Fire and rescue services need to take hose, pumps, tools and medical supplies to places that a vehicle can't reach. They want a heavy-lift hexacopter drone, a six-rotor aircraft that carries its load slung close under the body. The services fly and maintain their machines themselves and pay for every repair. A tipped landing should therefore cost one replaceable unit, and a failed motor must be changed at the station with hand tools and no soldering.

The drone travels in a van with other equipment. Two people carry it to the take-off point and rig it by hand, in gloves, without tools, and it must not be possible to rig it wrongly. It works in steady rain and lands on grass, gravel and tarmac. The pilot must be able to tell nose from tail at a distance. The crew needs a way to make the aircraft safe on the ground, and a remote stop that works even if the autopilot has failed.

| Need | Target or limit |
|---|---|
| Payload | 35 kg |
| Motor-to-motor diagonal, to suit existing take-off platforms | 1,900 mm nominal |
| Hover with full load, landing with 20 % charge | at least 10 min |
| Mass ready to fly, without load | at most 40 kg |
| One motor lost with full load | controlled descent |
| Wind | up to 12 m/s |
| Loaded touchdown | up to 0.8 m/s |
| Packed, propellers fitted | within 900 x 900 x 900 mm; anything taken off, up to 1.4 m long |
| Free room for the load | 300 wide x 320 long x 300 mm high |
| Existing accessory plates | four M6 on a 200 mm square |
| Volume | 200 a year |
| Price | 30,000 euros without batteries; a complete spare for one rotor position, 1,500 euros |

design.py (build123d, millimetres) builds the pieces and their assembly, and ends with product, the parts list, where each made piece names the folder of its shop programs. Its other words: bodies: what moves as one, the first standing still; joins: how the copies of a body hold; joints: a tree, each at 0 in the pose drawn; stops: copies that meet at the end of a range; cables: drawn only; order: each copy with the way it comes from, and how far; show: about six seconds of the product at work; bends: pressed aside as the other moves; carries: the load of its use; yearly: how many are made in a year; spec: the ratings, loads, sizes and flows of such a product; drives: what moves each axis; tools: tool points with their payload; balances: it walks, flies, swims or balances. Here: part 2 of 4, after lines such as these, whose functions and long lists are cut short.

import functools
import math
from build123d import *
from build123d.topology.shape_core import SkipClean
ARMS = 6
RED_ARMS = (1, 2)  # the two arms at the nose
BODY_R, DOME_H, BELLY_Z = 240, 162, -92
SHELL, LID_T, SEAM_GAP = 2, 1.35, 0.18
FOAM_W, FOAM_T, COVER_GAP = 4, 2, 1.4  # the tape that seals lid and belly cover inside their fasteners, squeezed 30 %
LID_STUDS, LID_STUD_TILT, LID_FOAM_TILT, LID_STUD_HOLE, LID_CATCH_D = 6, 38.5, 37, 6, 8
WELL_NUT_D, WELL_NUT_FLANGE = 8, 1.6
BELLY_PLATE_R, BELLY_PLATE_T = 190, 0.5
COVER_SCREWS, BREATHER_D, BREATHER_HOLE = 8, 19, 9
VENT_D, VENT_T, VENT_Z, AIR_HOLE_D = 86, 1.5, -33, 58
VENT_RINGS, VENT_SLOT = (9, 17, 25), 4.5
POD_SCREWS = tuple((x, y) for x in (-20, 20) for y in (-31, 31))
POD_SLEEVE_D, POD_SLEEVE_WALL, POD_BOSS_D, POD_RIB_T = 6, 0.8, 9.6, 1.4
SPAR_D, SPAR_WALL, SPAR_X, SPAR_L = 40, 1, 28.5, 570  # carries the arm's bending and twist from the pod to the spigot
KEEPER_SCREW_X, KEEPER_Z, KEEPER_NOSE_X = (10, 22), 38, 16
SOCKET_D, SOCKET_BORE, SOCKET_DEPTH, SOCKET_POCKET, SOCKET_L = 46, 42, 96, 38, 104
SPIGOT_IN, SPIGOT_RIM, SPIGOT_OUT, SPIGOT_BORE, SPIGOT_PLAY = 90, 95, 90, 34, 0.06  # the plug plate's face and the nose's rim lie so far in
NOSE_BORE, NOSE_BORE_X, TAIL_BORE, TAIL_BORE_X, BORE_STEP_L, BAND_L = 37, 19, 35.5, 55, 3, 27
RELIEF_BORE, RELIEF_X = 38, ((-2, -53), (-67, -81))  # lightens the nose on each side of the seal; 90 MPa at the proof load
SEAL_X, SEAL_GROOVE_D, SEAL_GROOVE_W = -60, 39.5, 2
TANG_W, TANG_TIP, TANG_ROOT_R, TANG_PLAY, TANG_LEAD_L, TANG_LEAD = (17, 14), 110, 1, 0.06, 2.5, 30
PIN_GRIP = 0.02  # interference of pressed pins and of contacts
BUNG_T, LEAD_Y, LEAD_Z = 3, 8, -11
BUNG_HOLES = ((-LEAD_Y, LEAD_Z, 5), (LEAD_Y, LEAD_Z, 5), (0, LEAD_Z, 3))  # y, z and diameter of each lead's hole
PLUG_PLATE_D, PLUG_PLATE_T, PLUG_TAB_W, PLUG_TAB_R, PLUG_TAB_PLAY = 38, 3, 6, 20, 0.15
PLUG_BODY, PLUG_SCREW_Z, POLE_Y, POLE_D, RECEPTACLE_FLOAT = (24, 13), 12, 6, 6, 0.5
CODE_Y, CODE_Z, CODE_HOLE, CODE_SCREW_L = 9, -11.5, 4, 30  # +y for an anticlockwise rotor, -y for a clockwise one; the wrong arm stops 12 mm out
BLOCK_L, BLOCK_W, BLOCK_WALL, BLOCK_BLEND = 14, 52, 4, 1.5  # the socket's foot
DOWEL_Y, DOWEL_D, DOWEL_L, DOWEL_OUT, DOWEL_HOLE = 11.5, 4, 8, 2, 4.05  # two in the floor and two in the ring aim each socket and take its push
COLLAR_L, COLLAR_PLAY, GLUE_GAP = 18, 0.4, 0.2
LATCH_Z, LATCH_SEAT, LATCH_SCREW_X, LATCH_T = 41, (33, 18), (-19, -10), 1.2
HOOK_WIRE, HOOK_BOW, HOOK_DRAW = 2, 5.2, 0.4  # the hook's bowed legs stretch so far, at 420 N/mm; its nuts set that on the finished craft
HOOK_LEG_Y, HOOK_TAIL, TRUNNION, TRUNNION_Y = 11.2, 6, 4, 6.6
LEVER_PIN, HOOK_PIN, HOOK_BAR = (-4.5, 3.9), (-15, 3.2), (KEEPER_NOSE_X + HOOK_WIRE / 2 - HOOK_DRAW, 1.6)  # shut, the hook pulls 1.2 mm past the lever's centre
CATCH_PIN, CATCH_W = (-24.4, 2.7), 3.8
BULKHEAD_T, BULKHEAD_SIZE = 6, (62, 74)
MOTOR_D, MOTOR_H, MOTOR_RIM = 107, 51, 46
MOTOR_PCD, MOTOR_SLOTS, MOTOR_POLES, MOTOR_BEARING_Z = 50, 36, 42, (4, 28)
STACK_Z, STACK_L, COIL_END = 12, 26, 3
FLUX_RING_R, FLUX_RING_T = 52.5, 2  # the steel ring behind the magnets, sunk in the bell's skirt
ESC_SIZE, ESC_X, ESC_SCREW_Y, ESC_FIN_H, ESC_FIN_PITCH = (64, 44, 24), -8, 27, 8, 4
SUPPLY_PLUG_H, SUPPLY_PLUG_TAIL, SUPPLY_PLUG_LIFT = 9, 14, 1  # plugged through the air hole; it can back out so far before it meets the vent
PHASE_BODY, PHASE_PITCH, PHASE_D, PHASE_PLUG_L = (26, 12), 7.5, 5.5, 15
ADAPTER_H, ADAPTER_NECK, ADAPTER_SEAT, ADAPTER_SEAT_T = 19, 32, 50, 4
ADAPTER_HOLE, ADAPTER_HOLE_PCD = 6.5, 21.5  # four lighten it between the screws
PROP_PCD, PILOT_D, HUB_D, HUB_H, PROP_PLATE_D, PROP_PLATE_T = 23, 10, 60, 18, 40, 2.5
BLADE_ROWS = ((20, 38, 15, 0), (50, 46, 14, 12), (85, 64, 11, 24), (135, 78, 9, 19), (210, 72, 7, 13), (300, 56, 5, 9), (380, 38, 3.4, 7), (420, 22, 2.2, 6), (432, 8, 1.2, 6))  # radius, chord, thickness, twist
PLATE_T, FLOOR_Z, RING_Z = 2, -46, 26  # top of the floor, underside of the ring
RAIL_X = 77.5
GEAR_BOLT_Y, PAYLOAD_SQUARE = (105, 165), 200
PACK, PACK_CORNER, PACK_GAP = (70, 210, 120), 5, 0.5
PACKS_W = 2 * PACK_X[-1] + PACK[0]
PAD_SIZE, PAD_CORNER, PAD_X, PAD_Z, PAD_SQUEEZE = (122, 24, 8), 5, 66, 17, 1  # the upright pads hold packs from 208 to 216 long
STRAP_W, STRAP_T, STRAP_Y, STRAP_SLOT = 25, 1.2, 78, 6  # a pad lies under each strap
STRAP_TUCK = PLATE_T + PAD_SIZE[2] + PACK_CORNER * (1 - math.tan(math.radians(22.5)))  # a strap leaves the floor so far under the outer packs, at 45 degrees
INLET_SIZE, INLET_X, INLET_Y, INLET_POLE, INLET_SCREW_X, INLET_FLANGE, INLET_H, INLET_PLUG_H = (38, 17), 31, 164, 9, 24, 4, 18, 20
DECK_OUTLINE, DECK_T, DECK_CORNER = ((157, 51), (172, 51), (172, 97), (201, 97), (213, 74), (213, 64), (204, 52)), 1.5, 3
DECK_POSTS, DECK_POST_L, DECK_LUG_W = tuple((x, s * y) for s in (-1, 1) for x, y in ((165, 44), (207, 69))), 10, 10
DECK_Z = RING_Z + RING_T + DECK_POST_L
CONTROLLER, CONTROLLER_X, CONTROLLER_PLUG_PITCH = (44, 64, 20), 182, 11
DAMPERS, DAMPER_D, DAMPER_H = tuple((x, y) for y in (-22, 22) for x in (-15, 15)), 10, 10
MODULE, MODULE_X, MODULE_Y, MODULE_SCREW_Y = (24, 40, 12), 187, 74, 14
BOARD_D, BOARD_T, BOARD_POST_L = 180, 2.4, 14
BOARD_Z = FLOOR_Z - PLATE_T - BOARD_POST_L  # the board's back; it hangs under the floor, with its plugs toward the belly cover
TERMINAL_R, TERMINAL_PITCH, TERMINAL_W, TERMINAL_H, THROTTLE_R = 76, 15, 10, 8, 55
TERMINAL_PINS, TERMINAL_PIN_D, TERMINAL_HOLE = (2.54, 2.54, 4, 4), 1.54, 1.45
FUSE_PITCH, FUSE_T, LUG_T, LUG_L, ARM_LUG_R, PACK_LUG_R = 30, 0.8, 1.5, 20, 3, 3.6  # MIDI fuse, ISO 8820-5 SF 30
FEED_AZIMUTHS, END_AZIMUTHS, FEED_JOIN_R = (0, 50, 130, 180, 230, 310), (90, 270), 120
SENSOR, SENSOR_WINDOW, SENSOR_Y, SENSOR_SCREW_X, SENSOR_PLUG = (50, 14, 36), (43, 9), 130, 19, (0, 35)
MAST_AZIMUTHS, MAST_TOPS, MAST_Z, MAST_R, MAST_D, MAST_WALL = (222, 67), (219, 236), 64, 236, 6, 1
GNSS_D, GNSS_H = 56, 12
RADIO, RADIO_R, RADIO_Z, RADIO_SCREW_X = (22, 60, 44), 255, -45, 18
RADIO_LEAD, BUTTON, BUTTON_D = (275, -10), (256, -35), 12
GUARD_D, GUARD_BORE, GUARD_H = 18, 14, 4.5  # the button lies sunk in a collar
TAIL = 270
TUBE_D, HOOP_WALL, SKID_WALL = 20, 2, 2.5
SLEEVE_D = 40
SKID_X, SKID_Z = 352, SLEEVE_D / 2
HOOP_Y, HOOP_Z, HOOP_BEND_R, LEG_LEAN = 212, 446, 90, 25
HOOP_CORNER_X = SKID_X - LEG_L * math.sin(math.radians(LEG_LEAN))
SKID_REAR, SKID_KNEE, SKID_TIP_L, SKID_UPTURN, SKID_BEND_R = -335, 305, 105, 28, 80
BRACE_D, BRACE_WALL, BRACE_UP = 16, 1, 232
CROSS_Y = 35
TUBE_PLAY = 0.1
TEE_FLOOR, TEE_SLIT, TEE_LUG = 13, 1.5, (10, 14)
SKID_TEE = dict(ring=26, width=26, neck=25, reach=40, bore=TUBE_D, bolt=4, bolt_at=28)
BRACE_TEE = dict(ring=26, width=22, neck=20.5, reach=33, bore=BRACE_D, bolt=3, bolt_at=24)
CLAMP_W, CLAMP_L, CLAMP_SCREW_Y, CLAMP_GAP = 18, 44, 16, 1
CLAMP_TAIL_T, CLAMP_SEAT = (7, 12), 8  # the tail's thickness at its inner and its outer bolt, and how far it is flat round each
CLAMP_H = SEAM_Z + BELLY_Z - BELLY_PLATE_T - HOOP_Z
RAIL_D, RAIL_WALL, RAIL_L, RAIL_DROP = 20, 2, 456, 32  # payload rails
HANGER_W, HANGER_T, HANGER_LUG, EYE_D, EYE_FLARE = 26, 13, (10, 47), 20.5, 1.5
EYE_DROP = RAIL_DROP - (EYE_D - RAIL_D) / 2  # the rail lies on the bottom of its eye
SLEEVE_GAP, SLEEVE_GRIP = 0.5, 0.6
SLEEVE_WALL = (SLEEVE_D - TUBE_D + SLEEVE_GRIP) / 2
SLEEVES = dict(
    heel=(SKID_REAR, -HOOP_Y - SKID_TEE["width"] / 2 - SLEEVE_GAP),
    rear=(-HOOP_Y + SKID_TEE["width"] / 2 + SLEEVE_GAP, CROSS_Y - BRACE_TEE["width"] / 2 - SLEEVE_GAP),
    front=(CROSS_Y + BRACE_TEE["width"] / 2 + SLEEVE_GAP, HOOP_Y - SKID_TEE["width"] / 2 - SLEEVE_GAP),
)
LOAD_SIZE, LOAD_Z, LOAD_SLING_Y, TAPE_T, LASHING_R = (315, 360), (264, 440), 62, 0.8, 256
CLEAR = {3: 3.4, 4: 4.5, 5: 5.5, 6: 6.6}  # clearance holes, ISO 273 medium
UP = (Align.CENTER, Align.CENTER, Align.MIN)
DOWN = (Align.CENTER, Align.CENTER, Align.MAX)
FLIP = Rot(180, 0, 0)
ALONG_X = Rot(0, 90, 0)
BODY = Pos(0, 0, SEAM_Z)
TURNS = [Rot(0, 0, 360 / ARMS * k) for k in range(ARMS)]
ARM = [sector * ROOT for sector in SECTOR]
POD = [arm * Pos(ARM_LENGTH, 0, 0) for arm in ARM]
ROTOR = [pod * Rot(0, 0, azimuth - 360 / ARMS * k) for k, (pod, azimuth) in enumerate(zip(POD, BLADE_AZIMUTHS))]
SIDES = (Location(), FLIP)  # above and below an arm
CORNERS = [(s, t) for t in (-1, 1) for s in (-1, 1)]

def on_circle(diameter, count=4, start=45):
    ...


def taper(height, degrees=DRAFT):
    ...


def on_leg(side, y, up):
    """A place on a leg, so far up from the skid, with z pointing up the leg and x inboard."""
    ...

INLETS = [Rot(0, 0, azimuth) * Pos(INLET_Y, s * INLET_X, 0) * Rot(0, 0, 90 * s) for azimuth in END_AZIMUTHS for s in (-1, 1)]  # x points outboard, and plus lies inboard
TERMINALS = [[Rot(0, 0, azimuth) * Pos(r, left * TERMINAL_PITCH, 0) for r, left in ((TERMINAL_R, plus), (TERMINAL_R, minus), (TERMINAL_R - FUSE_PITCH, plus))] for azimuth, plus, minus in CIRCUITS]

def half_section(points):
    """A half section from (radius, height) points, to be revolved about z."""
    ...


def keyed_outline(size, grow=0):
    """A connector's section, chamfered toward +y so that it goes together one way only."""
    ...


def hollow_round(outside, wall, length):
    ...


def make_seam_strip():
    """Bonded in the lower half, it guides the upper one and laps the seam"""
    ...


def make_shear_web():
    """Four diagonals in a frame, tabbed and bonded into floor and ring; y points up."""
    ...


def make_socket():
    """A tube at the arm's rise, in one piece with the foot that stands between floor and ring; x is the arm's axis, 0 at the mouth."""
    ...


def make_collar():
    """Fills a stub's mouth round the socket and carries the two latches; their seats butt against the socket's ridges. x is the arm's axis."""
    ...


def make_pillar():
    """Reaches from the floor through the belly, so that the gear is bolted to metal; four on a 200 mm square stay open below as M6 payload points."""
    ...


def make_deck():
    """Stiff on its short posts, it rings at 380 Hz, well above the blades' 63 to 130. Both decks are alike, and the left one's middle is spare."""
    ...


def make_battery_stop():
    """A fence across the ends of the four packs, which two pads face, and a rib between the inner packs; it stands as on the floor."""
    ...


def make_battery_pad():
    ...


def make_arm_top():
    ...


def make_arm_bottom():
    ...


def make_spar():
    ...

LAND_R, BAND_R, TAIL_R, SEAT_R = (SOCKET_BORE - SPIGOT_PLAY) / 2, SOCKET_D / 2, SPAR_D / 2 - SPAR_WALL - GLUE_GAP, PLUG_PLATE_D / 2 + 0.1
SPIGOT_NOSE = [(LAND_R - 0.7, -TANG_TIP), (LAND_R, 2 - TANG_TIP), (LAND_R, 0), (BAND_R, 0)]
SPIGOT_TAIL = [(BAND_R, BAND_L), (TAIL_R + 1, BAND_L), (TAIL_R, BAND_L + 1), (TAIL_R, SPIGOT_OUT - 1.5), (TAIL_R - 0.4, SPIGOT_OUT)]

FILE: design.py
TAIL_INSIDE = [(TAIL_BORE / 2, SPIGOT_OUT), (TAIL_BORE / 2, TAIL_BORE_X), (SPIGOT_BORE / 2, TAIL_BORE_X - BORE_STEP_L)]
RELIEF = [p for a, b in RELIEF_X for p in ((NOSE_BORE / 2, a + BORE_STEP_L), (RELIEF_BORE / 2, a), (RELIEF_BORE / 2, b), (NOSE_BORE / 2, b - BORE_STEP_L))]
NOSE_INSIDE = [(SPIGOT_BORE / 2, NOSE_BORE_X + BORE_STEP_L), (NOSE_BORE / 2, NOSE_BORE_X), *RELIEF, *((r, PLUG_PLATE_T - SPIGOT_IN) for r in (NOSE_BORE / 2, SEAT_R)), (SEAT_R, -TANG_TIP)]
SPIGOT_TAPS = [ALONG_X.inverse() * side * Pos(x, 0, BAND_R) for side in SIDES for x in KEEPER_SCREW_X]


def make_spigot():
    """The greased nose slides in the socket (42 H7/f7) over its whole length; the band is bonded and screwed in the arm, the tail bonded in the spar. z = 0 is the shoulder, and -x is up."""
    with BuildPart() as spigot:
        revolve(half_section([*SPIGOT_NOSE, *SPIGOT_TAIL, *TAIL_INSIDE, *NOSE_INSIDE]), Axis.Z)
        with Locations((0, 0, SEAL_X - SEAL_GROOVE_W / 2)):
            add(hollow_round(SOCKET_D, (SOCKET_D - SEAL_GROOVE_D) / 2, SEAL_GROOVE_W), mode=Mode.SUBTRACT)
        for width, s in zip(TANG_W, (1, -1)):
            flank = (width - TANG_PLAY) / 2
            with BuildSketch(Plane.XZ) as beside_tang:
                Polygon((flank, -SPIGOT_RIM), (flank, TANG_LEAD_L - TANG_TIP), (flank - taper(TANG_LEAD_L, TANG_LEAD), -TANG_TIP), (SOCKET_D, -TANG_TIP), (SOCKET_D, -SPIGOT_RIM), align=None)
                fillet(beside_tang.vertices().group_by(Axis.Y)[-1].sort_by(Axis.X)[0], TANG_ROOT_R)
                mirror(about=Plane.YZ)
            extrude(amount=SOCKET_D, dir=(0, s, 0), mode=Mode.SUBTRACT)
        with Locations((0, 0, PLUG_PLATE_T - SPIGOT_IN)):
            Box(SOCKET_D, PLUG_TAB_W + PLUG_TAB_PLAY, TANG_TIP, align=(Align.MAX, Align.CENTER, Align.MAX), mode=Mode.SUBTRACT)  # clocks the plug plate
        with Locations(SPIGOT_TAPS):
            Hole(1.5, 8)
    return spigot.part


BUNG_D = SPAR_D - 2 * SPAR_WALL - GLUE_GAP


def make_cable_bung():
    """Shuts the spar's outer end round the leads, so that no rain runs down to the connector."""
    with BuildPart() as bung:
        with BuildSketch():
            Circle(BUNG_D / 2)
            for y, z, diameter in BUNG_HOLES:
                with Locations((-z, y)):
                    Circle(diameter / 2, mode=Mode.SUBTRACT)
        extrude(amount=BUNG_T)
    return bung.part


POD_SLEEVE_L = -VENT_Z - VENT_T


def make_pod_sleeve():
    """Takes a pod screw's clamping force off the moulded boss."""
    return hollow_round(POD_SLEEVE_D, POD_SLEEVE_WALL, POD_SLEEVE_L)


def make_plug_plate():
    """The tab points up; for a clockwise arm the plate is turned over, which puts its coding hole on the other side."""
    window = keyed_outline(PLUG_BODY, 0.25)
    with BuildPart() as plate:
        with BuildSketch():
            Circle(PLUG_PLATE_D / 2)
            Rectangle(PLUG_TAB_R, PLUG_TAB_W, align=(Align.MAX, Align.CENTER))
            add(window, rotation=90, mode=Mode.SUBTRACT)
            with GridLocations(2 * PLUG_SCREW_Z, 0, 2, 1):
                Circle(1.5, mode=Mode.SUBTRACT)
            with Locations((-CODE_Z, CODE_Y)):
                Circle(CODE_HOLE / 2, mode=Mode.SUBTRACT)
        extrude(amount=PLUG_PLATE_T)
    return plate.part


BULKHEAD_TAPS = [*((p, 4) for p in POD_SCREWS), *(((0, y), 3) for y in (-ESC_SCREW_Y, ESC_SCREW_Y))]
MOTOR_SINK_D = 9


def bulkhead_blank():
    with BuildSketch() as blank:
        RectangleRounded(*BULKHEAD_SIZE, 10)
        with GridLocations(BULKHEAD_SIZE[0] + 4, 0, 2, 1):
            Circle(11, mode=Mode.SUBTRACT)
        fillet([v for v in blank.vertices() if abs(v.Y) < 12], 2)
        Circle(17, mode=Mode.SUBTRACT)
    return blank.sketch


def make_bulkhead():
    """Carries the motor above (four M4 on a 50 mm circle) and its controller below."""
    with BuildPart() as bulkhead:
        extrude(bulkhead_blank(), BULKHEAD_T)
        for place, thread in BULKHEAD_TAPS:
            with Locations(place):
                Hole(thread / 2)
        with Locations([Pos(*p) * FLIP for p in on_circle(MOTOR_PCD)]):
            CounterSinkHole(CLEAR[4] / 2, MOTOR_SINK_D / 2, None, 90)
    return bulkhead.part


def make_pod_vent():
    with BuildPart() as vent:
        with BuildSketch():
            Circle(VENT_D / 2)
            for radius in VENT_RINGS:
                web = math.degrees((VENT_SLOT + 3) / radius)
                with BuildLine(mode=Mode.PRIVATE) as arc:
                    CenterArc((0, 0), radius, web / 2, 120 - web)
                with PolarLocations(0, 3):
                    SlotArc(arc.edge(), VENT_SLOT, mode=Mode.SUBTRACT)
            with Locations(*POD_SCREWS):
                Circle(CLEAR[4] / 2, mode=Mode.SUBTRACT)
        extrude(amount=VENT_T)
    return vent.part


ADAPTER_OUTLINE = [(ADAPTER_NECK / 2 - 0.5, 0), (ADAPTER_NECK / 2, 0.5), (ADAPTER_NECK / 2, ADAPTER_H - ADAPTER_SEAT_T - 2), (ADAPTER_NECK / 2 + 2, ADAPTER_H - ADAPTER_SEAT_T), (ADAPTER_SEAT / 2, ADAPTER_H - ADAPTER_SEAT_T), (ADAPTER_SEAT / 2, ADAPTER_H)]
ADAPTER_HOLES = [*((p, CLEAR[4]) for p in on_circle(PROP_PCD)), *((p, ADAPTER_HOLE) for p in on_circle(ADAPTER_HOLE_PCD, start=0))]


def make_prop_adapter():
    """Four M4 on a 23 mm circle round the motor's 10 mm pilot."""
    with BuildPart() as adapter:
        revolve(half_section([(PILOT_D / 2, 0.5), (PILOT_D / 2 + 0.5, 0), *ADAPTER_OUTLINE, (PILOT_D / 2, ADAPTER_H)]), Axis.Z)
        for place, diameter in ADAPTER_HOLES:
            with Locations(place):
                Hole(diameter / 2)
    return adapter.part


def make_prop_plate():
    with BuildPart() as plate:
        with BuildSketch():
            Circle(PROP_PLATE_D / 2)
            Circle(PILOT_D / 2, mode=Mode.SUBTRACT)
            with Locations(on_circle(PROP_PCD)):
                Circle(CLEAR[4] / 2, mode=Mode.SUBTRACT)
        extrude(amount=PROP_PLATE_T)
    return plate.part


# ================================================================ landing gear
def bent_tube(path, diameter, wall):
    with BuildPart() as tube:
        with BuildSketch(Plane(path @ 0, z_dir=path % 0)):
            Circle(diameter / 2)
            Circle(diameter / 2 - wall, mode=Mode.SUBTRACT)
        sweep(path=path)
    return tube.part


def make_hoop():
    feet = [on_leg(side, 0, TEE_FLOOR).position for side in (-1, 1)]
    with BuildLine() as path:
        FilletPolyline(feet[0], (-HOOP_CORNER_X, 0, HOOP_Z), (HOOP_CORNER_X, 0, HOOP_Z), feet[1], radius=HOOP_BEND_R)
    with BuildPart() as hoop:
        add(bent_tube(path.wire(), TUBE_D, HOOP_WALL))
        with Locations([on_leg(side, 0, SKID_TEE["bolt_at"]) * Rot(90, 0, 0) for side in (-1, 1)]):
            Hole(CLEAR[4] / 2, TUBE_D)
    return hoop.part


def skid_path(start, beyond=0):
    with BuildLine() as path:
        FilletPolyline((0, start, 0), (0, SKID_KNEE, 0), Vector(0, SKID_KNEE, 0) + Vector(0, SKID_TIP_L + beyond, 0).rotate(Axis.X, SKID_UPTURN), radius=SKID_BEND_R)
    return path.wire()


def make_skid():
    return bent_tube(skid_path(SKID_REAR), TUBE_D, SKID_WALL)


def sleeve(name):
    start, end = SLEEVES[name]
    return hollow_round(SLEEVE_D, SLEEVE_WALL, end - start)


def make_heel_sleeve():
    return sleeve("heel")


def make_rear_sleeve():
    return sleeve("rear")


def make_front_sleeve():
    return sleeve("front")


def make_tip_sleeve():
    path = skid_path(HOOP_Y + SKID_TEE["width"] / 2 + SLEEVE_GAP)
    with BuildPart() as tip:
        add(bent_tube(path, SLEEVE_D, SLEEVE_WALL))
        with BuildPart(Plane(path @ 1, z_dir=path % 1)) as end:
            Cylinder(SLEEVE_D / 2, 10, align=UP)
            fillet(end.edges().filter_by(GeomType.CIRCLE).sort_by(Axis.Y)[-1], 9)
    return tip.part


def tee_outline(ring, reach, **_):
    """Seen along the clamped tube: the ring, the neck's block toward +x and the screw's lug toward +y."""
    with BuildSketch() as outline:
        Circle(ring / 2)
        Rectangle(reach, ring, align=(Align.MIN, Align.CENTER))
        Rectangle(TEE_LUG[1], ring / 2 + TEE_LUG[0], align=(Align.CENTER, Align.MIN))
        fillet([v for v in outline.vertices() if 0 < v.Y < ring / 2 + 1 and abs(abs(v.X) - TEE_LUG[1] / 2) < 0.1], 6.5)
        fillet(outline.vertices().group_by(Axis.Y)[-1], 1)
    return outline.sketch


def tee_screw_y(size):
    return size["ring"] / 2 + TEE_LUG[0] / 2


def tee(size):
    """A slit ring that clamps one tube, and a neck in which the other is bolted."""
    shoulder = size["ring"] / 2
    with BuildPart() as part:
        extrude(tee_outline(**size), size["width"] / 2, both=True)
        with BuildSketch(Plane.YZ.offset(shoulder)):
            Rectangle(2 * size["ring"], 2 * size["ring"])
            Circle(size["neck"] / 2, mode=Mode.SUBTRACT)
        extrude(amount=size["reach"], mode=Mode.SUBTRACT)
        Hole((TUBE_D + TUBE_PLAY) / 2)
        with Locations(Pos(size["reach"], 0, 0) * ALONG_X):
            CounterSinkHole((size["bore"] + TUBE_PLAY) / 2, size["bore"] / 2 + 0.5, size["reach"] - TEE_FLOOR, 90)
        Box(TEE_SLIT, 2 * size["ring"], 2 * size["width"], align=(Align.CENTER, Align.MIN, Align.CENTER), mode=Mode.SUBTRACT)
        with Locations(Pos(0, tee_screw_y(size), 0) * ALONG_X):
            Cylinder(CLEAR[4] / 2, TEE_LUG[1], align=DOWN, mode=Mode.SUBTRACT)
            Cylinder(2, TEE_LUG[1], align=UP, mode=Mode.SUBTRACT)
        with Locations((size["bolt_at"], 0, 0)):
            Hole(CLEAR[size["bolt"]] / 2)
    return part.part


def make_skid_tee():
    return tee(SKID_TEE)


def make_brace_tee():
    return tee(BRACE_TEE)


BRACE_L, CROSS_L, STRUT_BOLT_Z = 2 * (HOOP_Y - TEE_FLOOR), 2 * (SKID_X - TEE_FLOOR), BRACE_TEE["bolt_at"] - TEE_FLOOR


def strut(length):
    """A straight tube that is bolted into a brace tee at each end."""
    with BuildPart() as tube:
        add(hollow_round(BRACE_D, BRACE_WALL, length))
        with Locations([Pos(0, 0, z) * Rot(90, 0, 0) for z in (STRUT_BOLT_Z, length - STRUT_BOLT_Z)]):
            Hole(CLEAR[3] / 2, BRACE_D)
    return tube.part


def make_brace():
    return strut(BRACE_L)


def make_cross_tube():
    return strut(CROSS_L)


CLAMP_BOLT_X = [y - HOOP_Y for y in GEAR_BOLT_Y]


def gear_clamp_outline():
    """Seen along the hoop, whose axis is the origin; x points outboard and y up."""
    (inner, outer), (thin, thick), end = CLAMP_BOLT_X, (CLAMP_H - t for t in CLAMP_TAIL_T), CLAMP_L / 2
    tail, knees = inner - CLAMP_SEAT, (inner + CLAMP_SEAT, outer + CLAMP_SEAT)
    with BuildSketch() as outline:
        Polygon((end, CLAMP_GAP / 2), (end, CLAMP_H), (tail, CLAMP_H), (tail, thin), (knees[0], thin), (outer - CLAMP_SEAT, thick), (knees[1], thick), (-end, CLAMP_GAP / 2), align=None)
        fillet([v for v in outline.vertices() if any(abs(v.X - knee) < 0.1 for knee in knees)], 10)
        fillet([v for v in outline.vertices() if v.X < tail + 0.1 or v.X > end - 0.1], 1)
        Circle(TUBE_D / 2, mode=Mode.SUBTRACT)
    return outline.sketch


def make_gear_clamp():
    with BuildPart() as clamp:
        extrude(gear_clamp_outline(), CLAMP_W / 2, both=True)
        for xs, screw in ((CLAMP_BOLT_X, 6), ((-CLAMP_SCREW_Y, CLAMP_SCREW_Y), 5)):
            with Locations([Pos(x, 0, 0) * Rot(90, 0, 0) for x in xs]):
                Hole(CLEAR[screw] / 2)
    return clamp.part


def hanger_outline():
    with BuildSketch() as outline:
        with Locations((0, -CLAMP_GAP / 2)):
            Rectangle(CLAMP_L, HANGER_T, align=(Align.CENTER, Align.MAX))
            Rectangle(*HANGER_LUG, align=(Align.CENTER, Align.MAX))
        fillet([v for v in outline.vertices() if abs(v.Y + CLAMP_GAP / 2 + HANGER_T) < 0.1 and abs(v.X) < CLAMP_L / 2 - 1], 5.5)
        fillet([v for v in outline.vertices() if v.Y < -HANGER_LUG[1] or abs(v.X) > CLAMP_L / 2 - 0.1], 1)
        Circle(TUBE_D / 2, mode=Mode.SUBTRACT)
    return outline.sketch


def make_hanger():
    """The clamp's cap, with a short eye in which a payload rail rocks as it bends; a screw from below pegs the rail."""
    with BuildPart() as hanger:
        extrude(hanger_outline(), HANGER_W / 2, both=True)
        with Locations([Pos(x, 0, 0) * Rot(90, 0, 0) for x in (-CLAMP_SCREW_Y, CLAMP_SCREW_Y)]):
            Hole(2.5)
        with Locations([Pos(s * HANGER_LUG[0] / 2, -EYE_DROP, 0) * Rot(0, 90 * s, 0) for s in (-1, 1)]):
            CounterSinkHole(EYE_D / 2, EYE_D / 2 + EYE_FLARE, HANGER_LUG[0], 90)
        with Locations(Pos(0, -EYE_DROP, 0) * Rot(90, 0, 0)):
            Cylinder(2, HANGER_LUG[1], align=UP, mode=Mode.SUBTRACT)
    return hanger.part


RAIL_PEGS = [Pos(0, RAIL_D / 2, RAIL_L / 2 + t * HOOP_Y) * Rot(-90, 0, 0) for t in (-1, 1)]


def make_rail():
    with BuildPart() as rail:
        add(hollow_round(RAIL_D, RAIL_WALL, RAIL_L))
        with Locations(RAIL_PEGS):
            Hole(CLEAR[4] / 2, 2 * RAIL_WALL)
    return rail.part


# ================================================================ bought: drive
def make_motor_base():
    """Foot, bearing hub and the spoked carrier of the stator"""
    low, high = MOTOR_BEARING_Z
    with BuildPart() as base:
        revolve(half_section([(14, 0), (30, 0), (30, 8), (17, 8), (17, high + 7), (14, high + 7), (14, high), (12.5, high), (12.5, low + 7), (14, low + 7)]), Axis.Z)
        with BuildSketch(Plane.XY.offset(8)):
            with PolarLocations(23, 8, start_angle=22.5):
                Rectangle(14, 3)
            Circle(32)
            Circle(29.5, mode=Mode.SUBTRACT)
            with PolarLocations(23, 8, start_angle=22.5):
                Rectangle(14, 3)
        extrude(amount=25)
        with Locations(on_circle(MOTOR_PCD)):
            Hole(2, 9)
    return base.part


def make_motor_stator():
    """The stack of insulated 0.2 mm electrical steel with a coil on each tooth"""
    with BuildPart() as stator:
        with BuildSketch(Plane.XY.offset(STACK_Z)):
            Circle(35)
            with PolarLocations(41, MOTOR_SLOTS):
                Rectangle(14, 3)
            with PolarLocations(47.8, MOTOR_SLOTS):
                Rectangle(1.2, 6.6)
            Circle(32, mode=Mode.SUBTRACT)
        extrude(amount=STACK_L)
        with BuildPart(mode=Mode.PRIVATE) as coil:
            with BuildSketch(Plane.YZ.offset(36)):
                RectangleRounded(5.8, STACK_L + 2 * COIL_END, 2.5)
            extrude(amount=10.8)
        with Locations((0, 0, STACK_Z + STACK_L / 2)):
            with PolarLocations(0, MOTOR_SLOTS):
                add(coil.part)
    return stator.part


def make_motor_bearing():
    """6902 ZZ, 15 x 28 x 7"""
    with BuildPart() as bearing:
        revolve(half_section([(7.5, 0), (9.6, 0), (9.6, 0.5), (12, 0.5), (12, 0), (14, 0), (14, 7), (12, 7), (12, 6.5), (9.6, 6.5), (9.6, 7), (7.5, 7)]), Axis.Z)
    return bearing.part


def make_motor_bell():
    """The bell with its shaft, the retainer under the lower bearing and the propeller's pilot."""
    rim, (low, high), pilot = MOTOR_D / 2, MOTOR_BEARING_Z, PILOT_D / 2 - 0.02
    top = MOTOR_H + ADAPTER_H + HUB_H - 6
    with BuildPart() as bell:
        revolve(half_section([
            (0, 1), (9.5, 1), (9.5, low - 0.05), (7.48, low - 0.05), (7.48, high + 7.05), (9.5, high + 7.05), (9.5, 38), (17, 38), (19, MOTOR_H - 4), (rim - 2.5, MOTOR_RIM - 3),
            (rim - 2.5, STACK_Z + STACK_L), (FLUX_RING_R, STACK_Z + STACK_L), (FLUX_RING_R, 10),
            (rim, 10), (rim, MOTOR_RIM - 1.5), (rim - 1.5, MOTOR_RIM), (20, MOTOR_H - 1), (19, MOTOR_H), (pilot, MOTOR_H), (pilot, top - 0.7), (pilot - 0.7, top), (0, top),
        ]), Axis.Z)
        with BuildSketch(Plane.XY.offset(MOTOR_RIM - 6)):
            with PolarLocations(42, 12):
                SlotOverall(13, 5, rotation=65)  # cooling slots
        extrude(amount=12, mode=Mode.SUBTRACT)
        with Locations([(*p, MOTOR_H) for p in on_circle(PROP_PCD)]):
            Hole(2, 12)
    return bell.part


def make_motor_magnets():
    """NdFeB magnets in a steel ring that closes their flux"""
    with BuildPart() as magnets:
        with BuildSketch(Plane.XY.offset(STACK_Z)):
            Circle(FLUX_RING_R)
            Circle(FLUX_RING_R - FLUX_RING_T, mode=Mode.SUBTRACT)
            with PolarLocations(MOTOR_D / 2 - 3.7, MOTOR_POLES):
                Rectangle(1.8, 6.2)
        extrude(amount=STACK_L)
    return magnets.part


SUPPLY_SOCKET = Pos(0, 0, ESC_FIN_H - ESC_SIZE[2]) * Rot(0, 0, 90) * FLIP  # z points out of each socket
PHASE_SOCKET = Pos(ESC_X + ESC_SIZE[0] / 2, 0, (ESC_FIN_H - ESC_SIZE[2]) / 2) * Plane.YZ.location


def make_speed_controller():
    """Potted, with fins underneath and an ear on each side. Its supply socket faces the air hole, its motor socket outboard; z = 0 lies on the bulkhead"""
    sockets = [(place * keyed_outline(size, -SHROUD_T), place, male_contacts(poles, SHROUD_L - 1.5)) for place, size, poles in ((SUPPLY_SOCKET, PLUG_BODY, ARM_POLES), (PHASE_SOCKET, PHASE_BODY, PHASE_POLES))]
    with BuildPart() as esc:
        with BuildSketch():
            with Locations((ESC_X, 0)):
                RectangleRounded(*ESC_SIZE[:2], 4)
        extrude(amount=-ESC_SIZE[2])
        with BuildSketch():
            SlotCenterToCenter(2 * ESC_SCREW_Y, 9, rotation=90)
            with GridLocations(0, 2 * ESC_SCREW_Y, 1, 2):
                Circle(CLEAR[3] / 2, mode=Mode.SUBTRACT)
        extrude(amount=-3)
        with BuildSketch(Plane.XY.offset(-ESC_SIZE[2])):
            with GridLocations(0, ESC_FIN_PITCH, 1, 10):
                Rectangle(2 * ESC_SIZE[0], ESC_FIN_PITCH / 2)
            with Locations((PLUG_BODY[1], 0)):
                Rectangle(ESC_SIZE[0], PLUG_BODY[0] + 4, align=(Align.MAX, Align.CENTER))  # the way of the plug and its leads, open below
        extrude(amount=ESC_FIN_H, mode=Mode.SUBTRACT)
        for room, place, pins in sockets:
            extrude(room, SHROUD_L, dir=-place.z_axis.direction, mode=Mode.SUBTRACT)
            with Locations(place * Pos(0, 0, -SHROUD_L)):
                add(pins)
    return esc.part


def blade_section(radius, chord, thickness, twist):
    camber = min(twist, 8) / 8 * 0.03 * chord
    with BuildSketch(Plane.YZ.offset(radius).shift_origin((radius, 0, 0)).rotated((twist, 0, 0))) as section:
        with BuildLine():
            stations = ((-0.6, 0.03), (-0.35, 0.2), (-0.1, 0.4), (0.12, 0.5), (0.3, 0.38), (0.38, 0.18))
            arch = lambda u: camber * (1 - 4 * (u + 0.1) ** 2)
            foil = Spline(*((u * chord, arch(u) + v * thickness) for u, v in stations), (0.4 * chord, 0), *((u * chord, arch(u) - v * thickness) for u, v in stations[::-1]))
            Line(foil @ 1, foil @ 0)
        make_face()
    return section.sketch


@functools.cache
def make_propeller_ccw():
    """34 x 11.5 inch; four M4 on a 23 mm circle round a 10 mm pilot."""
    with BuildPart() as blade:
        loft([blade_section(*row) for row in BLADE_ROWS])
    with BuildPart() as propeller:
        Cylinder(HUB_D / 2, HUB_H, rotation=(0, 0, 90), align=UP)
        with Locations((0, 0, HUB_H / 2)):
            with PolarLocations(0, 2):
                add(blade.part)
        Hole(PILOT_D / 2, 2 * HUB_H)
        with Locations(on_circle(PROP_PCD)):
            Hole(CLEAR[4] / 2, 2 * HUB_H)
    return propeller.part


def make_propeller_cw():
    with BuildPart() as propeller:
        add(make_propeller_ccw())
        mirror(about=Plane.XZ, mode=Mode.REPLACE)
    return propeller.part


# ================================================================ bought: arm lock and connectors
def connector_body(back, front, hole):
    """x runs from the back to the face; the flange lies on x = -2 to 0."""
    section = Plane.YZ.offset(back) * keyed_outline(PLUG_BODY)
    with BuildPart() as body:
        extrude(section, front - back, dir=(1, 0, 0))
        with BuildSketch(Plane.YZ):
            SlotCenterToCenter(2 * PLUG_SCREW_Z, 8, rotation=90)
            with GridLocations(0, 2 * PLUG_SCREW_Z, 1, 2):
                Circle(hole / 2, mode=Mode.SUBTRACT)
        extrude(amount=-2)
    return body.part


def contacts(pitch, diameter):
    """Place and radius of two power poles, and of four signal poles between them."""
    return [*(((x, 0), diameter / 2) for x in (-pitch, pitch)), *(((0, 2.4 * k), 0.5) for k in (-1.5, -0.5, 0.5, 1.5))]


ARM_POLES, PHASE_POLES = contacts(POLE_Y, POLE_D), [((k * PHASE_PITCH, 0), PHASE_D / 2) for k in (-1, 0, 1)]


def male_contacts(poles, length):
    """Pins with tapered tips, standing on z = 0."""
    with BuildPart() as pins:
        for place, radius in poles:
            with Locations(place):
                Cylinder(radius, length - 1, align=UP)
                with Locations((0, 0, length - 1)):
                    Cone(radius, radius / 2, 1, align=UP)
    return pins.part


def female_nose(size, poles, length, play):
    """The part of a connector that goes into the shroud, from z = 0 to its face, with a lead-in round it and at each contact."""
    section = keyed_outline(size, -SHROUD_T - 0.15)
    with BuildPart() as nose:
        extrude(section, length)
        chamfer(nose.edges().group_by(Axis.Z)[-1], 0.6)
        for place, radius in poles:
            with Locations((*place, length)):
                CounterSinkHole(radius + play / 2, radius + 0.5, length - 1, 60)
    return nose.part


PLUG_FACE, SHROUD_L, SHROUD_T, RECEPTACLE_BACK, PLUG_BACK = 5, 8.5, 1, 12, 12

def make_arm_plug():
    """x = 0 lies on the plug plate; the shroud leads the pins"""
    room, pins = Plane.YZ.offset(-PLUG_FACE) * keyed_outline(PLUG_BODY, -SHROUD_T), male_contacts(ARM_POLES, SHROUD_L - 1.5)
    with BuildPart() as plug:
        add(connector_body(-PLUG_FACE - SHROUD_L, PLUG_BACK, CLEAR[3]))
        extrude(room, SHROUD_L, dir=(-1, 0, 0), mode=Mode.SUBTRACT)
        with Locations(Plane((-PLUG_FACE, 0, 0), x_dir=(0, -1, 0), z_dir=(-1, 0, 0))):
            add(pins)
    return plug.part


def make_receptacle():
    """x = 0 lies on the inner face of the socket's foot; it floats on its two shoulder screws"""
    nose = female_nose(PLUG_BODY, ARM_POLES, SHROUD_L, 0.1)
    with BuildPart() as receptacle:
        add(connector_body(-RECEPTACLE_BACK, BLOCK_WALL, 4 + 2 * RECEPTACLE_FLOAT))
        with Locations(Plane.YZ.offset(BLOCK_WALL)):
            add(nose)
    return receptacle.part


def make_controller_plug():
    """Ends the arm's three leads, which leave it toward -y; its pull tab reaches nearly to the vent. z = 0 lies on the controller"""
    nose, high = female_nose(PLUG_BODY, ARM_POLES, SHROUD_L - 0.5, -PIN_GRIP), SUPPLY_SOCKET.position.Z - VENT_Z - VENT_T - SUPPLY_PLUG_LIFT
    with BuildPart() as plug:
        with BuildSketch():
            with Locations((0, -SUPPLY_PLUG_TAIL)):
                RectangleRounded(PLUG_BODY[0], SUPPLY_PLUG_TAIL + PLUG_BODY[1] / 2, 2.5, align=(Align.CENTER, Align.MIN))
        extrude(amount=SUPPLY_PLUG_H)
        fillet(plug.edges().group_by(Axis.Z)[-1], 1)
        Box(12, 2.5, high, align=UP)
        with Locations((0, 0, high)):
            Box(12, 5, 1.5, align=DOWN)
        add(nose, rotation=(0, 180, 0))
    return plug.part


def make_motor_plug():
    """Ends the motor's three leads, which leave it toward +y; z = 0 lies on the controller"""
    body, nose = keyed_outline(PHASE_BODY), female_nose(PHASE_BODY, PHASE_POLES, SHROUD_L - 0.5, -PIN_GRIP)
    with BuildPart() as plug:
        extrude(body, PHASE_PLUG_L)
        fillet(plug.edges().group_by(Axis.Z)[-1], 1)
        add(nose, rotation=(0, 180, 0))
    return plug.part


def make_latch_base():
    """Two ears with the lever's pin, and two with the catch's."""
    with BuildPart() as base:
        with BuildSketch():
            with Locations((-15, 0)):
                RectangleRounded(27, 13, 1)
            with Locations([(x, 0) for x in LATCH_SCREW_X]):
                Circle(1.6, mode=Mode.SUBTRACT)
        extrude(amount=LATCH_T)
        for (x, z), ear, gap, pin, long in ((LEVER_PIN, 2.5, 7.6, 1.2, 12.6), (CATCH_PIN, 1.2, CATCH_W + 0.2, 0.5, 6)):
            with BuildSketch(Plane.XZ.offset(gap / 2)):
                with Locations((x, z)):
                    Circle(ear)
                    Rectangle(2 * ear, z, align=(Align.CENTER, Align.MAX))
            mirror(extrude(amount=LATCH_T), about=Plane.XZ)
            with Locations(Pos(x, 0, z) * Rot(90, 0, 0)):
                Cylinder(pin, long)
    return base.part


def make_latch_lever():
    """Two cheeks that lie on the base when shut, bridged by the finger tab."""
    (x, z), tail, top = LEVER_PIN, -35, 6.5
    with BuildPart() as lever:
        with BuildSketch(Plane.XZ):
            with Locations(LEVER_PIN):
                Circle(top - z)
            Polygon((x, 2 * z - top), (x, top), (tail + 5, top), (tail, top + 1.2), (tail, top), (tail + 8, LATCH_T), (-20, LATCH_T), align=None)
            for place, radius in ((LEVER_PIN, 1.25), (HOOK_PIN, HOOK_WIRE / 2 + 0.05)):
                with Locations(place):
                    Circle(radius, mode=Mode.SUBTRACT)
        extrude(amount=6.3, both=True)
        with Locations((-24, 0, 0)):
            Box(30, 10.2, 20, align=(Align.MIN, Align.CENTER, Align.CENTER), mode=Mode.SUBTRACT)
            Box(30, 10.2, top - LATCH_T, align=(Align.MAX, Align.CENTER, Align.MIN), mode=Mode.SUBTRACT)
    return lever.part


def make_latch_catch():
    """A sprung pawl: the closing lever rides down its ramp, and its nose snaps over the finger tab until a thumb pushes it back."""
    with BuildPart() as catch:
        with BuildSketch(Plane.XZ):
            with Locations(CATCH_PIN):
                Circle(1.3)
                Polygon((0.5, -0.6), (1.7, 0), (1.7, 6.3), (0.9, 6.3), (-1, 4.2), (-1, 3.85), (0.5, 3.85), align=None)
                Circle(0.55, mode=Mode.SUBTRACT)
        extrude(amount=CATCH_W / 2, both=True)
    return catch.part


def make_latch_hook():
    """A bail of spring wire. Its threaded legs pass through a trunnion in the lever, behind which two M2 lock nuts set the draw, by 1 mm either way."""
    run = Vector(*HOOK_BAR) - Vector(*HOOK_PIN)
    frame = Pos(HOOK_PIN[0], 0, HOOK_PIN[1]) * Rot(0, math.degrees(math.atan2(-run.Y, run.X)), 0)
    leg = ((-HOOK_TAIL, 0), (TRUNNION, 0), (TRUNNION + 6, HOOK_BOW), (run.length - 6, HOOK_BOW), (run.length, 0))
    corners = [(frame * Pos(x, s * HOOK_LEG_Y, z)).position for s in (1, -1) for x, z in leg[::s]]
    with BuildPart() as hook:
        with BuildLine():
            FilletPolyline(*corners, radius=1.5)
        with BuildSketch(Plane(corners[0], z_dir=corners[1] - corners[0])):
            Circle(HOOK_WIRE / 2)
        sweep()
        for side in SIDES:
            with Locations(frame * side * Pos(0, TRUNNION_Y, 0) * Rot(90, 0, 0)):
                Cylinder(HOOK_WIRE / 2, TRUNNION_Y, align=UP)
                Box(TRUNNION, TRUNNION, HOOK_LEG_Y + TRUNNION / 2 - TRUNNION_Y, align=DOWN)
            with BuildSketch(Plane(frame * side * Pos(-TRUNNION / 2, HOOK_LEG_Y, 0) * ALONG_X)):
                RegularPolygon(TRUNNION / 2, 6, major_radius=False)
            extrude(amount=-2)
    return hook.part


def make_keeper():
    """The nose's lip holds the hook down."""
    nose, high = KEEPER_NOSE_X, LATCH_Z - KEEPER_Z
    with BuildPart() as keeper:
        with BuildSketch():
            with Locations((sum(KEEPER_SCREW_X) / 2, 0)):
                RectangleRounded(21, 10, 2)
        extrude(amount=high)
        with Locations([(x, 0, high) for x in KEEPER_SCREW_X]):
            CounterSinkHole(CLEAR[3] / 2, 1.12 * 3, None, 90)
        with BuildSketch(Plane.XZ):
            with Locations((nose, high)):
                Polygon((-2.4, 0), (0, 0), (0, 2.4), (1.2, 3.2), (1.2, 4.2), (-1.2, 4.2), align=None)
        extrude(amount=5, both=True)
    return keeper.part


# ================================================================ bought: supply and avionics
def case(size, corner, taps=(), depth=6):
    with BuildPart() as box:
        with BuildSketch():
            RectangleRounded(*size[:2], corner)
        extrude(amount=size[2])
        fillet(box.edges().group_by(Axis.Z)[-1], corner / 2)
        if taps:
            with Locations(*taps):
                Hole(1.5, depth)
    return box.part


def make_battery():
    with BuildPart() as pack:
        Box(*PACK, align=UP)
        fillet(pack.edges(), PACK_CORNER)
    return pack.part


def make_battery_strap():
    """Runs under the floor and over all four packs, where it shuts, and draws them against the ribs whatever their thickness; z = 0 is the floor's top"""
    top = PAD_SIZE[2] + PACK[2]
    with BuildSketch(Plane.XZ) as inside:
        with Locations((0, -PLATE_T)):
            Rectangle(PACKS_W, top + PLATE_T, align=(Align.CENTER, Align.MIN))
        chamfer(inside.vertices().group_by(Axis.Y)[0], STRAP_TUCK)
        fillet([v for v in inside.vertices() if v.Y > 0], PACK_CORNER)
    with BuildPart() as strap:
        extrude(offset(inside.sketch, STRAP_T, mode=Mode.PRIVATE), STRAP_W / 2, both=True)
        extrude(inside.sketch, STRAP_W, both=True, mode=Mode.SUBTRACT)
    return strap.part


INLET_DEPTH, INLET_POLES = 14, contacts(INLET_POLE, 7)


def make_battery_socket():
    """Its flange lies under the floor and its pins deep in the shroud; z = 0 is the floor's top"""
    body, room, pins = keyed_outline(INLET_SIZE), keyed_outline(INLET_SIZE, -SHROUD_T), male_contacts(INLET_POLES, INLET_DEPTH - 3)
    with BuildPart() as socket:
        with BuildSketch(Plane.XY.offset(-PLATE_T - INLET_FLANGE)):
            RectangleRounded(2 * INLET_SCREW_X + 9, INLET_SIZE[1] + 4, 3)
            with GridLocations(2 * INLET_SCREW_X, 0, 2, 1):
                Circle(1.5, mode=Mode.SUBTRACT)
        extrude(amount=INLET_FLANGE)
        extrude(Pos(0, 0, -PLATE_T) * body, PLATE_T + INLET_H)
        extrude(Pos(0, 0, INLET_H) * room, -INLET_DEPTH, mode=Mode.SUBTRACT)
        with Locations((0, 0, INLET_H - INLET_DEPTH)):
            add(pins)
    return socket.part


def make_battery_plug():
    """The pack's half has the sunk, female contacts; z = 0 lies on the socket's rim"""
    body, nose = keyed_outline(INLET_SIZE), female_nose(INLET_SIZE, INLET_POLES, INLET_DEPTH - 0.5, -PIN_GRIP)
    with BuildPart() as plug:
        extrude(body, INLET_PLUG_H)
        fillet(plug.edges().group_by(Axis.Z)[-1], 1)
        add(nose, rotation=(0, 180, 0))
    return plug.part


def make_feed_terminal():
    """The corners of its square pins bite into the plating of the board's holes (IEC 60352-5)"""
    with BuildPart() as terminal:
        Box(TERMINAL_W, TERMINAL_W, TERMINAL_H, align=UP)
        with BuildSketch():
            with GridLocations(*TERMINAL_PINS):
                RegularPolygon(TERMINAL_PIN_D / 2, 4, rotation=45)
        extrude(amount=-3.5)
        with Locations((0, 0, TERMINAL_H)):
            Hole(2.5, TERMINAL_H - 0.2)
    return terminal.part


def make_fuse():
    """The origin is the hole under the lug; the other lies toward -x"""
    with BuildPart() as fuse:
        with BuildSketch():
            with Locations((-FUSE_PITCH / 2, 0)):
                RectangleRounded(FUSE_PITCH + 11, 12, 2)
                with GridLocations(FUSE_PITCH, 0, 2, 1):
                    Circle(2.8, mode=Mode.SUBTRACT)
        extrude(amount=FUSE_T)
        with Locations((-FUSE_PITCH / 2, 0, FUSE_T / 2)):
            Box(16, 12, 8)
    return fuse.part


def make_cable_lug(barrel):
    """The barrel points toward +x"""
    with BuildPart() as lug:
        with BuildSketch():
            Circle(5)
            Rectangle(10, 2 * barrel, align=(Align.MIN, Align.CENTER))
            Circle(2.65, mode=Mode.SUBTRACT)
        extrude(amount=LUG_T)
        with Locations(Pos(8, 0, barrel - 0.2) * ALONG_X):
            Cylinder(barrel, LUG_L - 8, align=UP)
    return lug.part


BOARD_FACE = BOARD_Z - BOARD_T
FEED_Z = BOARD_FACE - TERMINAL_H - PACK_LUG_R


def make_current_sensor():
    """The plus leads of two packs pass through its window"""
    with BuildPart() as sensor:
        add(case(SENSOR, 2, [(x, 0) for x in (-SENSOR_SCREW_X, SENSOR_SCREW_X)], 7))
        with BuildSketch(Plane.XZ):
            with Locations((0, FLOOR_Z - PLATE_T - FEED_Z)):
                SlotOverall(*SENSOR_WINDOW)
        extrude(amount=SENSOR[1], both=True, mode=Mode.SUBTRACT)
    return sensor.part


def make_flight_controller():
    with BuildPart() as controller:
        add(case(CONTROLLER, 5, DAMPERS))
        with Locations([(0, s * CONTROLLER[1] / 2, 10) for s in (-1, 1)]):
            with GridLocations(CONTROLLER_PLUG_PITCH, 0, 3, 1):
                Box(9, 2, 7)  # keyed sockets
    return controller.part


def make_module():
    """A regulator or the receiver"""
    with BuildPart() as module:
        add(case(MODULE, 2, [(0, y) for y in (-MODULE_SCREW_Y, MODULE_SCREW_Y)]))
        with Locations((0, 0, MODULE[2])):
            with GridLocations(4, 0, 5, 1):
                Box(2, MODULE[1] - 8, 3, mode=Mode.SUBTRACT)
    return module.part


def make_damper():
    rim = DAMPER_D / 2
    with BuildPart() as damper:
        revolve(half_section([(1.5, 0), (rim, 0), (rim, 1.5), (rim - 1, DAMPER_H / 2), (rim, DAMPER_H - 1.5), (rim, DAMPER_H), (1.5, DAMPER_H), (1.5, DAMPER_H + 5), (0, DAMPER_H + 5), (0, 5), (1.5, 5)]), Axis.Z)
    return damper.part


def make_spacer(length):
    with BuildPart() as spacer:
        with BuildSketch():
            RegularPolygon(2.75, 6, major_radius=False)
            Circle(1.5, mode=Mode.SUBTRACT)
        extrude(amount=length)
    return spacer.part


def make_satellite_receiver():
    with BuildPart() as puck:
        Cylinder(GNSS_D / 2, GNSS_H, align=UP)
        fillet(puck.edges().group_by(Axis.Z)[-1], 8)
        fillet(puck.edges().group_by(Axis.Z)[0], 1.5)
    return puck.part


def make_radio():
    with BuildPart() as radio:
        add(case(RADIO, 3, [(0, y) for y in (-RADIO_SCREW_X, RADIO_SCREW_X)]))
        with Locations([Pos(0, RADIO[1] / 2, z) * Rot(-90, 0, 0) for z in (9, 33)]):
            Cylinder(4, 7, align=UP)  # stub aerials
    return radio.part


def make_arming_button():
    guard = [(GUARD_D / 2, 0), (GUARD_D / 2 - 0.5, GUARD_H), (GUARD_BORE / 2, GUARD_H), (GUARD_BORE / 2, 1.5)]
    with BuildPart() as button:
        revolve(half_section([(0, -14), (5, -14), (5, -10), (BUTTON_D / 2, -10), (BUTTON_D / 2, 0), *guard, (4.5, 1.5), (4.5, 3), (0, 3)]), Axis.Z)
    return button.part


def make_button_nut():
    with BuildPart() as nut:
        with BuildSketch():
            RegularPolygon(7, 6, major_radius=False)
            Circle(BUTTON_D / 2, mode=Mode.SUBTRACT)
        extrude(amount=2)
    return nut.part


def make_grommet(hole, bore, flange, wall):
    with BuildPart() as grommet:
        revolve(half_section([(bore / 2, 1.5), (flange / 2 - 0.5, 1.5), (flange / 2, 0), (hole / 2, 0), (hole / 2, -wall), (flange / 2, -wall), (flange / 2 - 0.5, -wall - 1.5), (bore / 2, -wall - 1.5)]), Axis.Z)
    return grommet.part


def make_well_nut():
    with BuildPart() as nut:
        revolve(half_section([(2, WELL_NUT_FLANGE), (5.5, WELL_NUT_FLANGE), (5.5, 0), (WELL_NUT_D / 2, 0), (WELL_NUT_D / 2, -12), (2, -12)]), Axis.Z)
    return nut.part


LID_CATCH_Z = -4.5  # the ledge under which a stud's foot locks


def make_lid_catch():
    """Snaps into the coaming, whose outside is z = 0; it is closed below"""
    body = LID_CATCH_D / 2 - 0.05
    with BuildPart() as catch:
        revolve(half_section([
            (2.1, COVER_GAP - 0.1), (5.5, COVER_GAP - 0.1), (5.5, 0), (body, 0), (body, -SHELL - 0.1), (body + 0.45, -SHELL - 0.1), (body, -4), (body, -9), (0, -9), (0, -8), (3, -8), (3, LID_CATCH_Z), (2.1, LID_CATCH_Z),
        ]), Axis.Z)
        with Locations((0, 0, LID_CATCH_Z)):
            Box(5.8, 2.3, 10, align=UP, mode=Mode.SUBTRACT)
    return catch.part


def make_lid_stud():
    """Pushed in, it locks; a quarter turn of its folding bail frees it. z = 0 is the lid's outside"""
    foot = LID_CATCH_Z - COVER_GAP - LID_T
    with BuildPart() as stud:
        revolve(half_section([(0, foot - 1.5), (1, foot - 1.5), (1, foot + 1), (2, foot + 2), (2, 0), (5.5, 0), (5.5, 1.4), (4.5, 2), (0, 2)]), Axis.Z)
        with Locations((0, 0, foot)):
            Box(2.1, 5.4, 1.5, align=DOWN)
        with BuildSketch(Plane.XY.offset(0.2)):
            with Locations((4, 0)):
                RectangleRounded(12, 10, 4)
                RectangleRounded(9.6, 7.6, 2.8, mode=Mode.SUBTRACT)
        extrude(amount=1)
    return stud.part


def make_breather():
    """Lets the outside pressure reach the barometer"""
    with BuildPart() as breather:
        Cylinder(BREATHER_D / 2, 0.4, align=UP)
    return breather.part


def make_tube_plug(diameter, wall):
    outside, shank = diameter / 2, diameter / 2 - wall + 0.25
    with BuildPart() as plug:
        revolve(half_section([(0, 3), (outside - 1.5, 3), (outside, 1.5), (outside, 0), (shank, 0), (shank, -11), (shank - 1, -12), (shank - 2.5, -12), (shank - 2.5, 0), (0, 0)]), Axis.Z)
    return plug.part


# ================================================================ the load
RAIL_Z = HOOP_Z - RAIL_DROP


def make_load():
    """Dark blocks, bundled in film, with a channel for each rail."""
    (wide, long), (bottom, top) = LOAD_SIZE, LOAD_Z
    level = RAIL_Z + RAIL_D / 2
    with BuildPart() as load:
        with Locations((0, 0, bottom + 4)):
            Box(wide - 10, long - 10, level - bottom - 8, align=UP)
        with BuildPart(mode=Mode.PRIVATE) as block:
            Box((wide + 1) / 5 - 1, (long + 1) / 3 - 1, level - bottom, align=UP)
            fillet(block.edges(), 8)
        with Locations((0, 0, bottom)):
            with GridLocations((wide + 1) / 5, (long + 1) / 3, 5, 3):
                add(block.part)
        with BuildPart(mode=Mode.PRIVATE) as brick:
            Box(56, 76, 40, align=DOWN)
            fillet(brick.edges(), 7)
        with Locations((0, 0, top)):
            with GridLocations(wide / 2 - 32, long / 2 - 44, 3, 3):
                add(brick.part)
        with Locations([(x, 0, RAIL_Z - RAIL_D / 2) for x in (-RAIL_X, RAIL_X)]):
            Box(RAIL_D + 8, 2 * long, 50, align=UP, mode=Mode.SUBTRACT)
    return load.part


def make_load_tape():
    """Two turns round the load and the rails, and two round the load's sides; across the ends the upper one dips to the lower."""
    (wide, long), bottom, level = LOAD_SIZE, LOAD_Z[0], RAIL_Z + RAIL_D / 2
    turns = [(Plane.XZ.offset(y).shift_origin((0, -y, (bottom + level) / 2)), level - bottom, 44) for y in (-LOAD_SLING_Y, LOAD_SLING_Y)]
    low, high, band, corner = bottom + 26, RAIL_Z - 26, 32, wide / 2 - 18
    turns += [(Plane.XY.offset(z), long, band) for z in (low, high)]
    with BuildPart() as tape:
        for plane, along, width in turns:
            with BuildSketch(plane):
                RectangleRounded(wide + 2 * TAPE_T, along + 2 * TAPE_T, 8 + TAPE_T)
                RectangleRounded(wide, along, 8, mode=Mode.SUBTRACT)
            extrude(amount=width / 2, both=True)
        with Locations([(0, s * long / 2, high) for s in (-1, 1)]):
            Box(2 * corner, 4 * TAPE_T, band, mode=Mode.SUBTRACT)
        for s in (-1, 1):
            with BuildSketch(Plane.XZ.offset(s * long / 2)):
                Polygon((corner, high + band / 2), (corner - 85, low + band / 2), (corner - 85, low - band / 2), (corner, high - band / 2), align=None)
                mirror(about=Plane.YZ)
            extrude(amount=TAPE_T, dir=(0, -s, 0))
    return tape.part


# ================================================================ bought: fasteners
def screw(d, length, head, key, top, depth):
    with BuildPart() as part:
        revolve(half_section([(0, -length), (0.38 * d, -length), (d / 2, 0.12 * d - length), *head, (0, top)]), Axis.Z)
        with BuildSketch(Plane.XY.offset(top)):
            RegularPolygon(key / 2, 6, major_radius=False)
        extrude(amount=-depth, mode=Mode.SUBTRACT)
    return part.part


@functools.cache
def make_cap_screw(d, length):
    across, key = {3: (5.5, 2.5), 4: (7, 3), 5: (8.5, 4), 6: (10, 5)}[d]
    return screw(d, length, [(d / 2, 0), (across / 2, 0), (across / 2, 0.9 * d), (0.45 * across, d)], key, d, 0.55 * d)


@functools.cache
def make_button_screw(d, length):
    return screw(d, length, [(d / 2, 0), (min(0.95 * d, 5.25), 0), (min(0.95 * d, 5.25), 0.08 * d), (0.78 * d, 0.25 * d), (0.42 * d, 0.55 * d)], 0.62 * d, 0.55 * d, 0.35 * d)


@functools.cache
def make_sunk_screw(d, length):
    return screw(d, length, [(d / 2, -0.62 * d), (1.12 * d, 0)], 0.62 * d, 0, 0.4 * d)


@functools.cache
def make_tapping_screw(length):
    with BuildPart() as part:
        revolve(half_section([(0, -length), (0.3, -length), (1.45, 2.3 - length), (1.45, 0), (2.75, 0), (2.75, 1.4), (1.8, 2.4), (0, 2.4)]), Axis.Z)
        with Locations((0, 0, 2.4)):
            with PolarLocations(0, 2, angular_range=180):
                Box(3, 0.7, 2.4, mode=Mode.SUBTRACT)
    return part.part


@functools.cache
def make_lock_nut(d):
    flats = {3: 5.5, 4: 7}[d]
    with BuildPart() as nut:
        with BuildSketch():
            RegularPolygon(flats / 2, 6, major_radius=False)
        extrude(amount=0.8 * d)
        Cylinder(0.46 * flats, d + 1, align=UP)
        Hole(d / 2)
    return nut.part


def make_shoulder_screw():
    """M3, with a shoulder 0.1 longer than the receptacle's flange is thick; z = 0 is the shoulder's end."""
    return screw(3, BLOCK_WALL, [(1.5, 0), (2, 0), (2, 2.1), (3.5, 2.1), (3.5, 4.1)], 2, 4.1, 1.5)


def make_pin(diameter, length):
    with BuildPart() as pin:
        Cylinder(diameter / 2, length, align=UP)
        chamfer(pin.edges().filter_by(GeomType.CIRCLE), diameter / 10)
    return pin.part


def make_root_seal():
    with BuildPart() as ring:
        Torus(20.25, 0.75)
    return ring.part


# ================================================================ assembly
LATCH = [arm * side for arm in ARM for side in SIDES]
MOTOR = [pod * Pos(0, 0, BULKHEAD_T) for pod in POD]
BELL = [rotor * Pos(0, 0, BULKHEAD_T) for rotor in ROTOR]
MAST = [BODY * Rot(0, 0, azimuth) for azimuth in MAST_AZIMUTHS]
BELLY_OUT = BODY * Pos(0, 0, BELLY_Z - BELLY_PLATE_T)
COVER_TOP = BELLY_OUT * Pos(0, 0, -COVER_GAP)
FLOOR_TOP, FLOOR_UNDER = BODY * Pos(0, 0, FLOOR_Z), BODY * Pos(0, 0, FLOOR_Z - PLATE_T)
DECK_TOP, DECK_UNDER = BODY * Pos(0, 0, DECK_Z + DECK_T), BODY * Pos(0, 0, DECK_Z)
BOARD_FRONT = BODY * Pos(0, 0, BOARD_FACE)
TERMINAL = [[BOARD_FRONT * p * FLIP for p in circuit] for circuit in TERMINALS]
TERMINAL_STACK = (FUSE_T + LUG_T, LUG_T, FUSE_T)  # what each terminal's screw clamps
FUSE = [plus * Pos(0, 0, TERMINAL_H) for plus, _, _ in TERMINAL]
# where each circuit's plus and minus lead head for, and their lugs, turned that way
LEAD_AIMS = [*([turn * Pos(FEED_JOIN_R, s * POLE_Y, 0) for s in (1, -1)] for turn in TURNS), *([inlet * Pos(s * INLET_POLE, 0, 0) for s in (-1, 1)] for inlet in INLETS)]
LUGS = [
    [Pos(0, 0, BOARD_FACE - TERMINAL_H - stack + LUG_T) * Location(Plane(p.position, x_dir=aim.position - p.position, z_dir=(0, 0, -1))) for p, aim, stack in zip(circuit, aims, TERMINAL_STACK)]
    for circuit, aims in zip(TERMINALS, LEAD_AIMS)
]
HANDS = [(-1) ** k for k in range(ARMS)]  # 1: the rotor turns anticlockwise
RADIO_SEAT = BODY * Rot(0, 0, TAIL) * Pos(RADIO_R, 0, RADIO_Z)
CLAMP = [Pos(s * RAIL_X, t * HOOP_Y, HOOP_Z) * Rot(0, 0, 90 * t) * Rot(90, 0, 0) for s, t in CORNERS]
SKID = [Pos(s * SKID_X, 0, SKID_Z) for s in (-1, 1)]
SKID_TEES = [on_leg(s, t * HOOP_Y, 0) * Location(Plane((0, 0, 0), x_dir=(0, 0, 1), z_dir=(0, -1, 0))) for s, t in CORNERS]
BRACE_TEES = [on_leg(s, t * HOOP_Y, BRACE_UP) * Location(Plane((0, 0, 0), x_dir=(0, s * t, 0), z_dir=(0, 0, -s * t))) for s, t in CORNERS]
BRACE_TEES += [Location(Plane((s * SKID_X, CROSS_Y, SKID_Z), x_dir=(-s, 0, 0), z_dir=(0, s, 0))) for s in (-1, 1)]  # the cross tube's
ALONG_Y = Rot(-90, 0, 0)
WHITE_ARMS = [k for k in range(ARMS) if k not in RED_ARMS]

if __name__ == "__main__":
    arm_top, arm_bottom, spigot, plug_plate, bulkhead, pod_vent = make_arm_top(), make_arm_bottom(), make_spigot(), make_plug_plate(), make_bulkhead(), make_pod_vent()
    socket, collar, pillar, deck, deck_post, battery_pad = make_socket(), make_collar(), make_pillar(), make_deck(), make_spacer(DECK_POST_L), make_battery_pad()
    motor_base, motor_stator, motor_bearing, motor_bell, motor_magnets = make_motor_base(), make_motor_stator(), make_motor_bearing(), make_motor_bell(), make_motor_magnets()
    speed_controller, prop_adapter, prop_plate, propeller_ccw, propeller_cw = make_speed_controller(), make_prop_adapter(), make_prop_plate(), make_propeller_ccw(), make_propeller_cw()
    arm_plug, receptacle, shoulder_screw, controller_plug, motor_plug = make_arm_plug(), make_receptacle(), make_shoulder_screw(), make_controller_plug(), make_motor_plug()
    latch_base, latch_lever, latch_hook, latch_catch, keeper = make_latch_base(), make_latch_lever(), make_latch_hook(), make_latch_catch(), make_keeper()
    spar, dowel, root_seal, shear_web, seam_strip = make_spar(), make_pin(DOWEL_D, DOWEL_L), make_root_seal(), make_shear_web(), make_seam_strip()
    battery, battery_strap, battery_stop, battery_socket, battery_plug = make_battery(), make_battery_strap(), make_battery_stop(), make_battery_socket(), make_battery_plug()
    current_sensor, module, damper, board_post, well_nut, lid_catch, lid_stud = make_current_sensor(), make_module(), make_damper(), make_spacer(BOARD_POST_L), make_well_nut(), make_lid_catch(), make_lid_stud()
    feed_terminal, fuse, arm_lug, pack_lug, cable_bung, pod_sleeve = make_feed_terminal(), make_fuse(), make_cable_lug(ARM_LUG_R), make_cable_lug(PACK_LUG_R), make_cable_bung(), make_pod_sleeve()
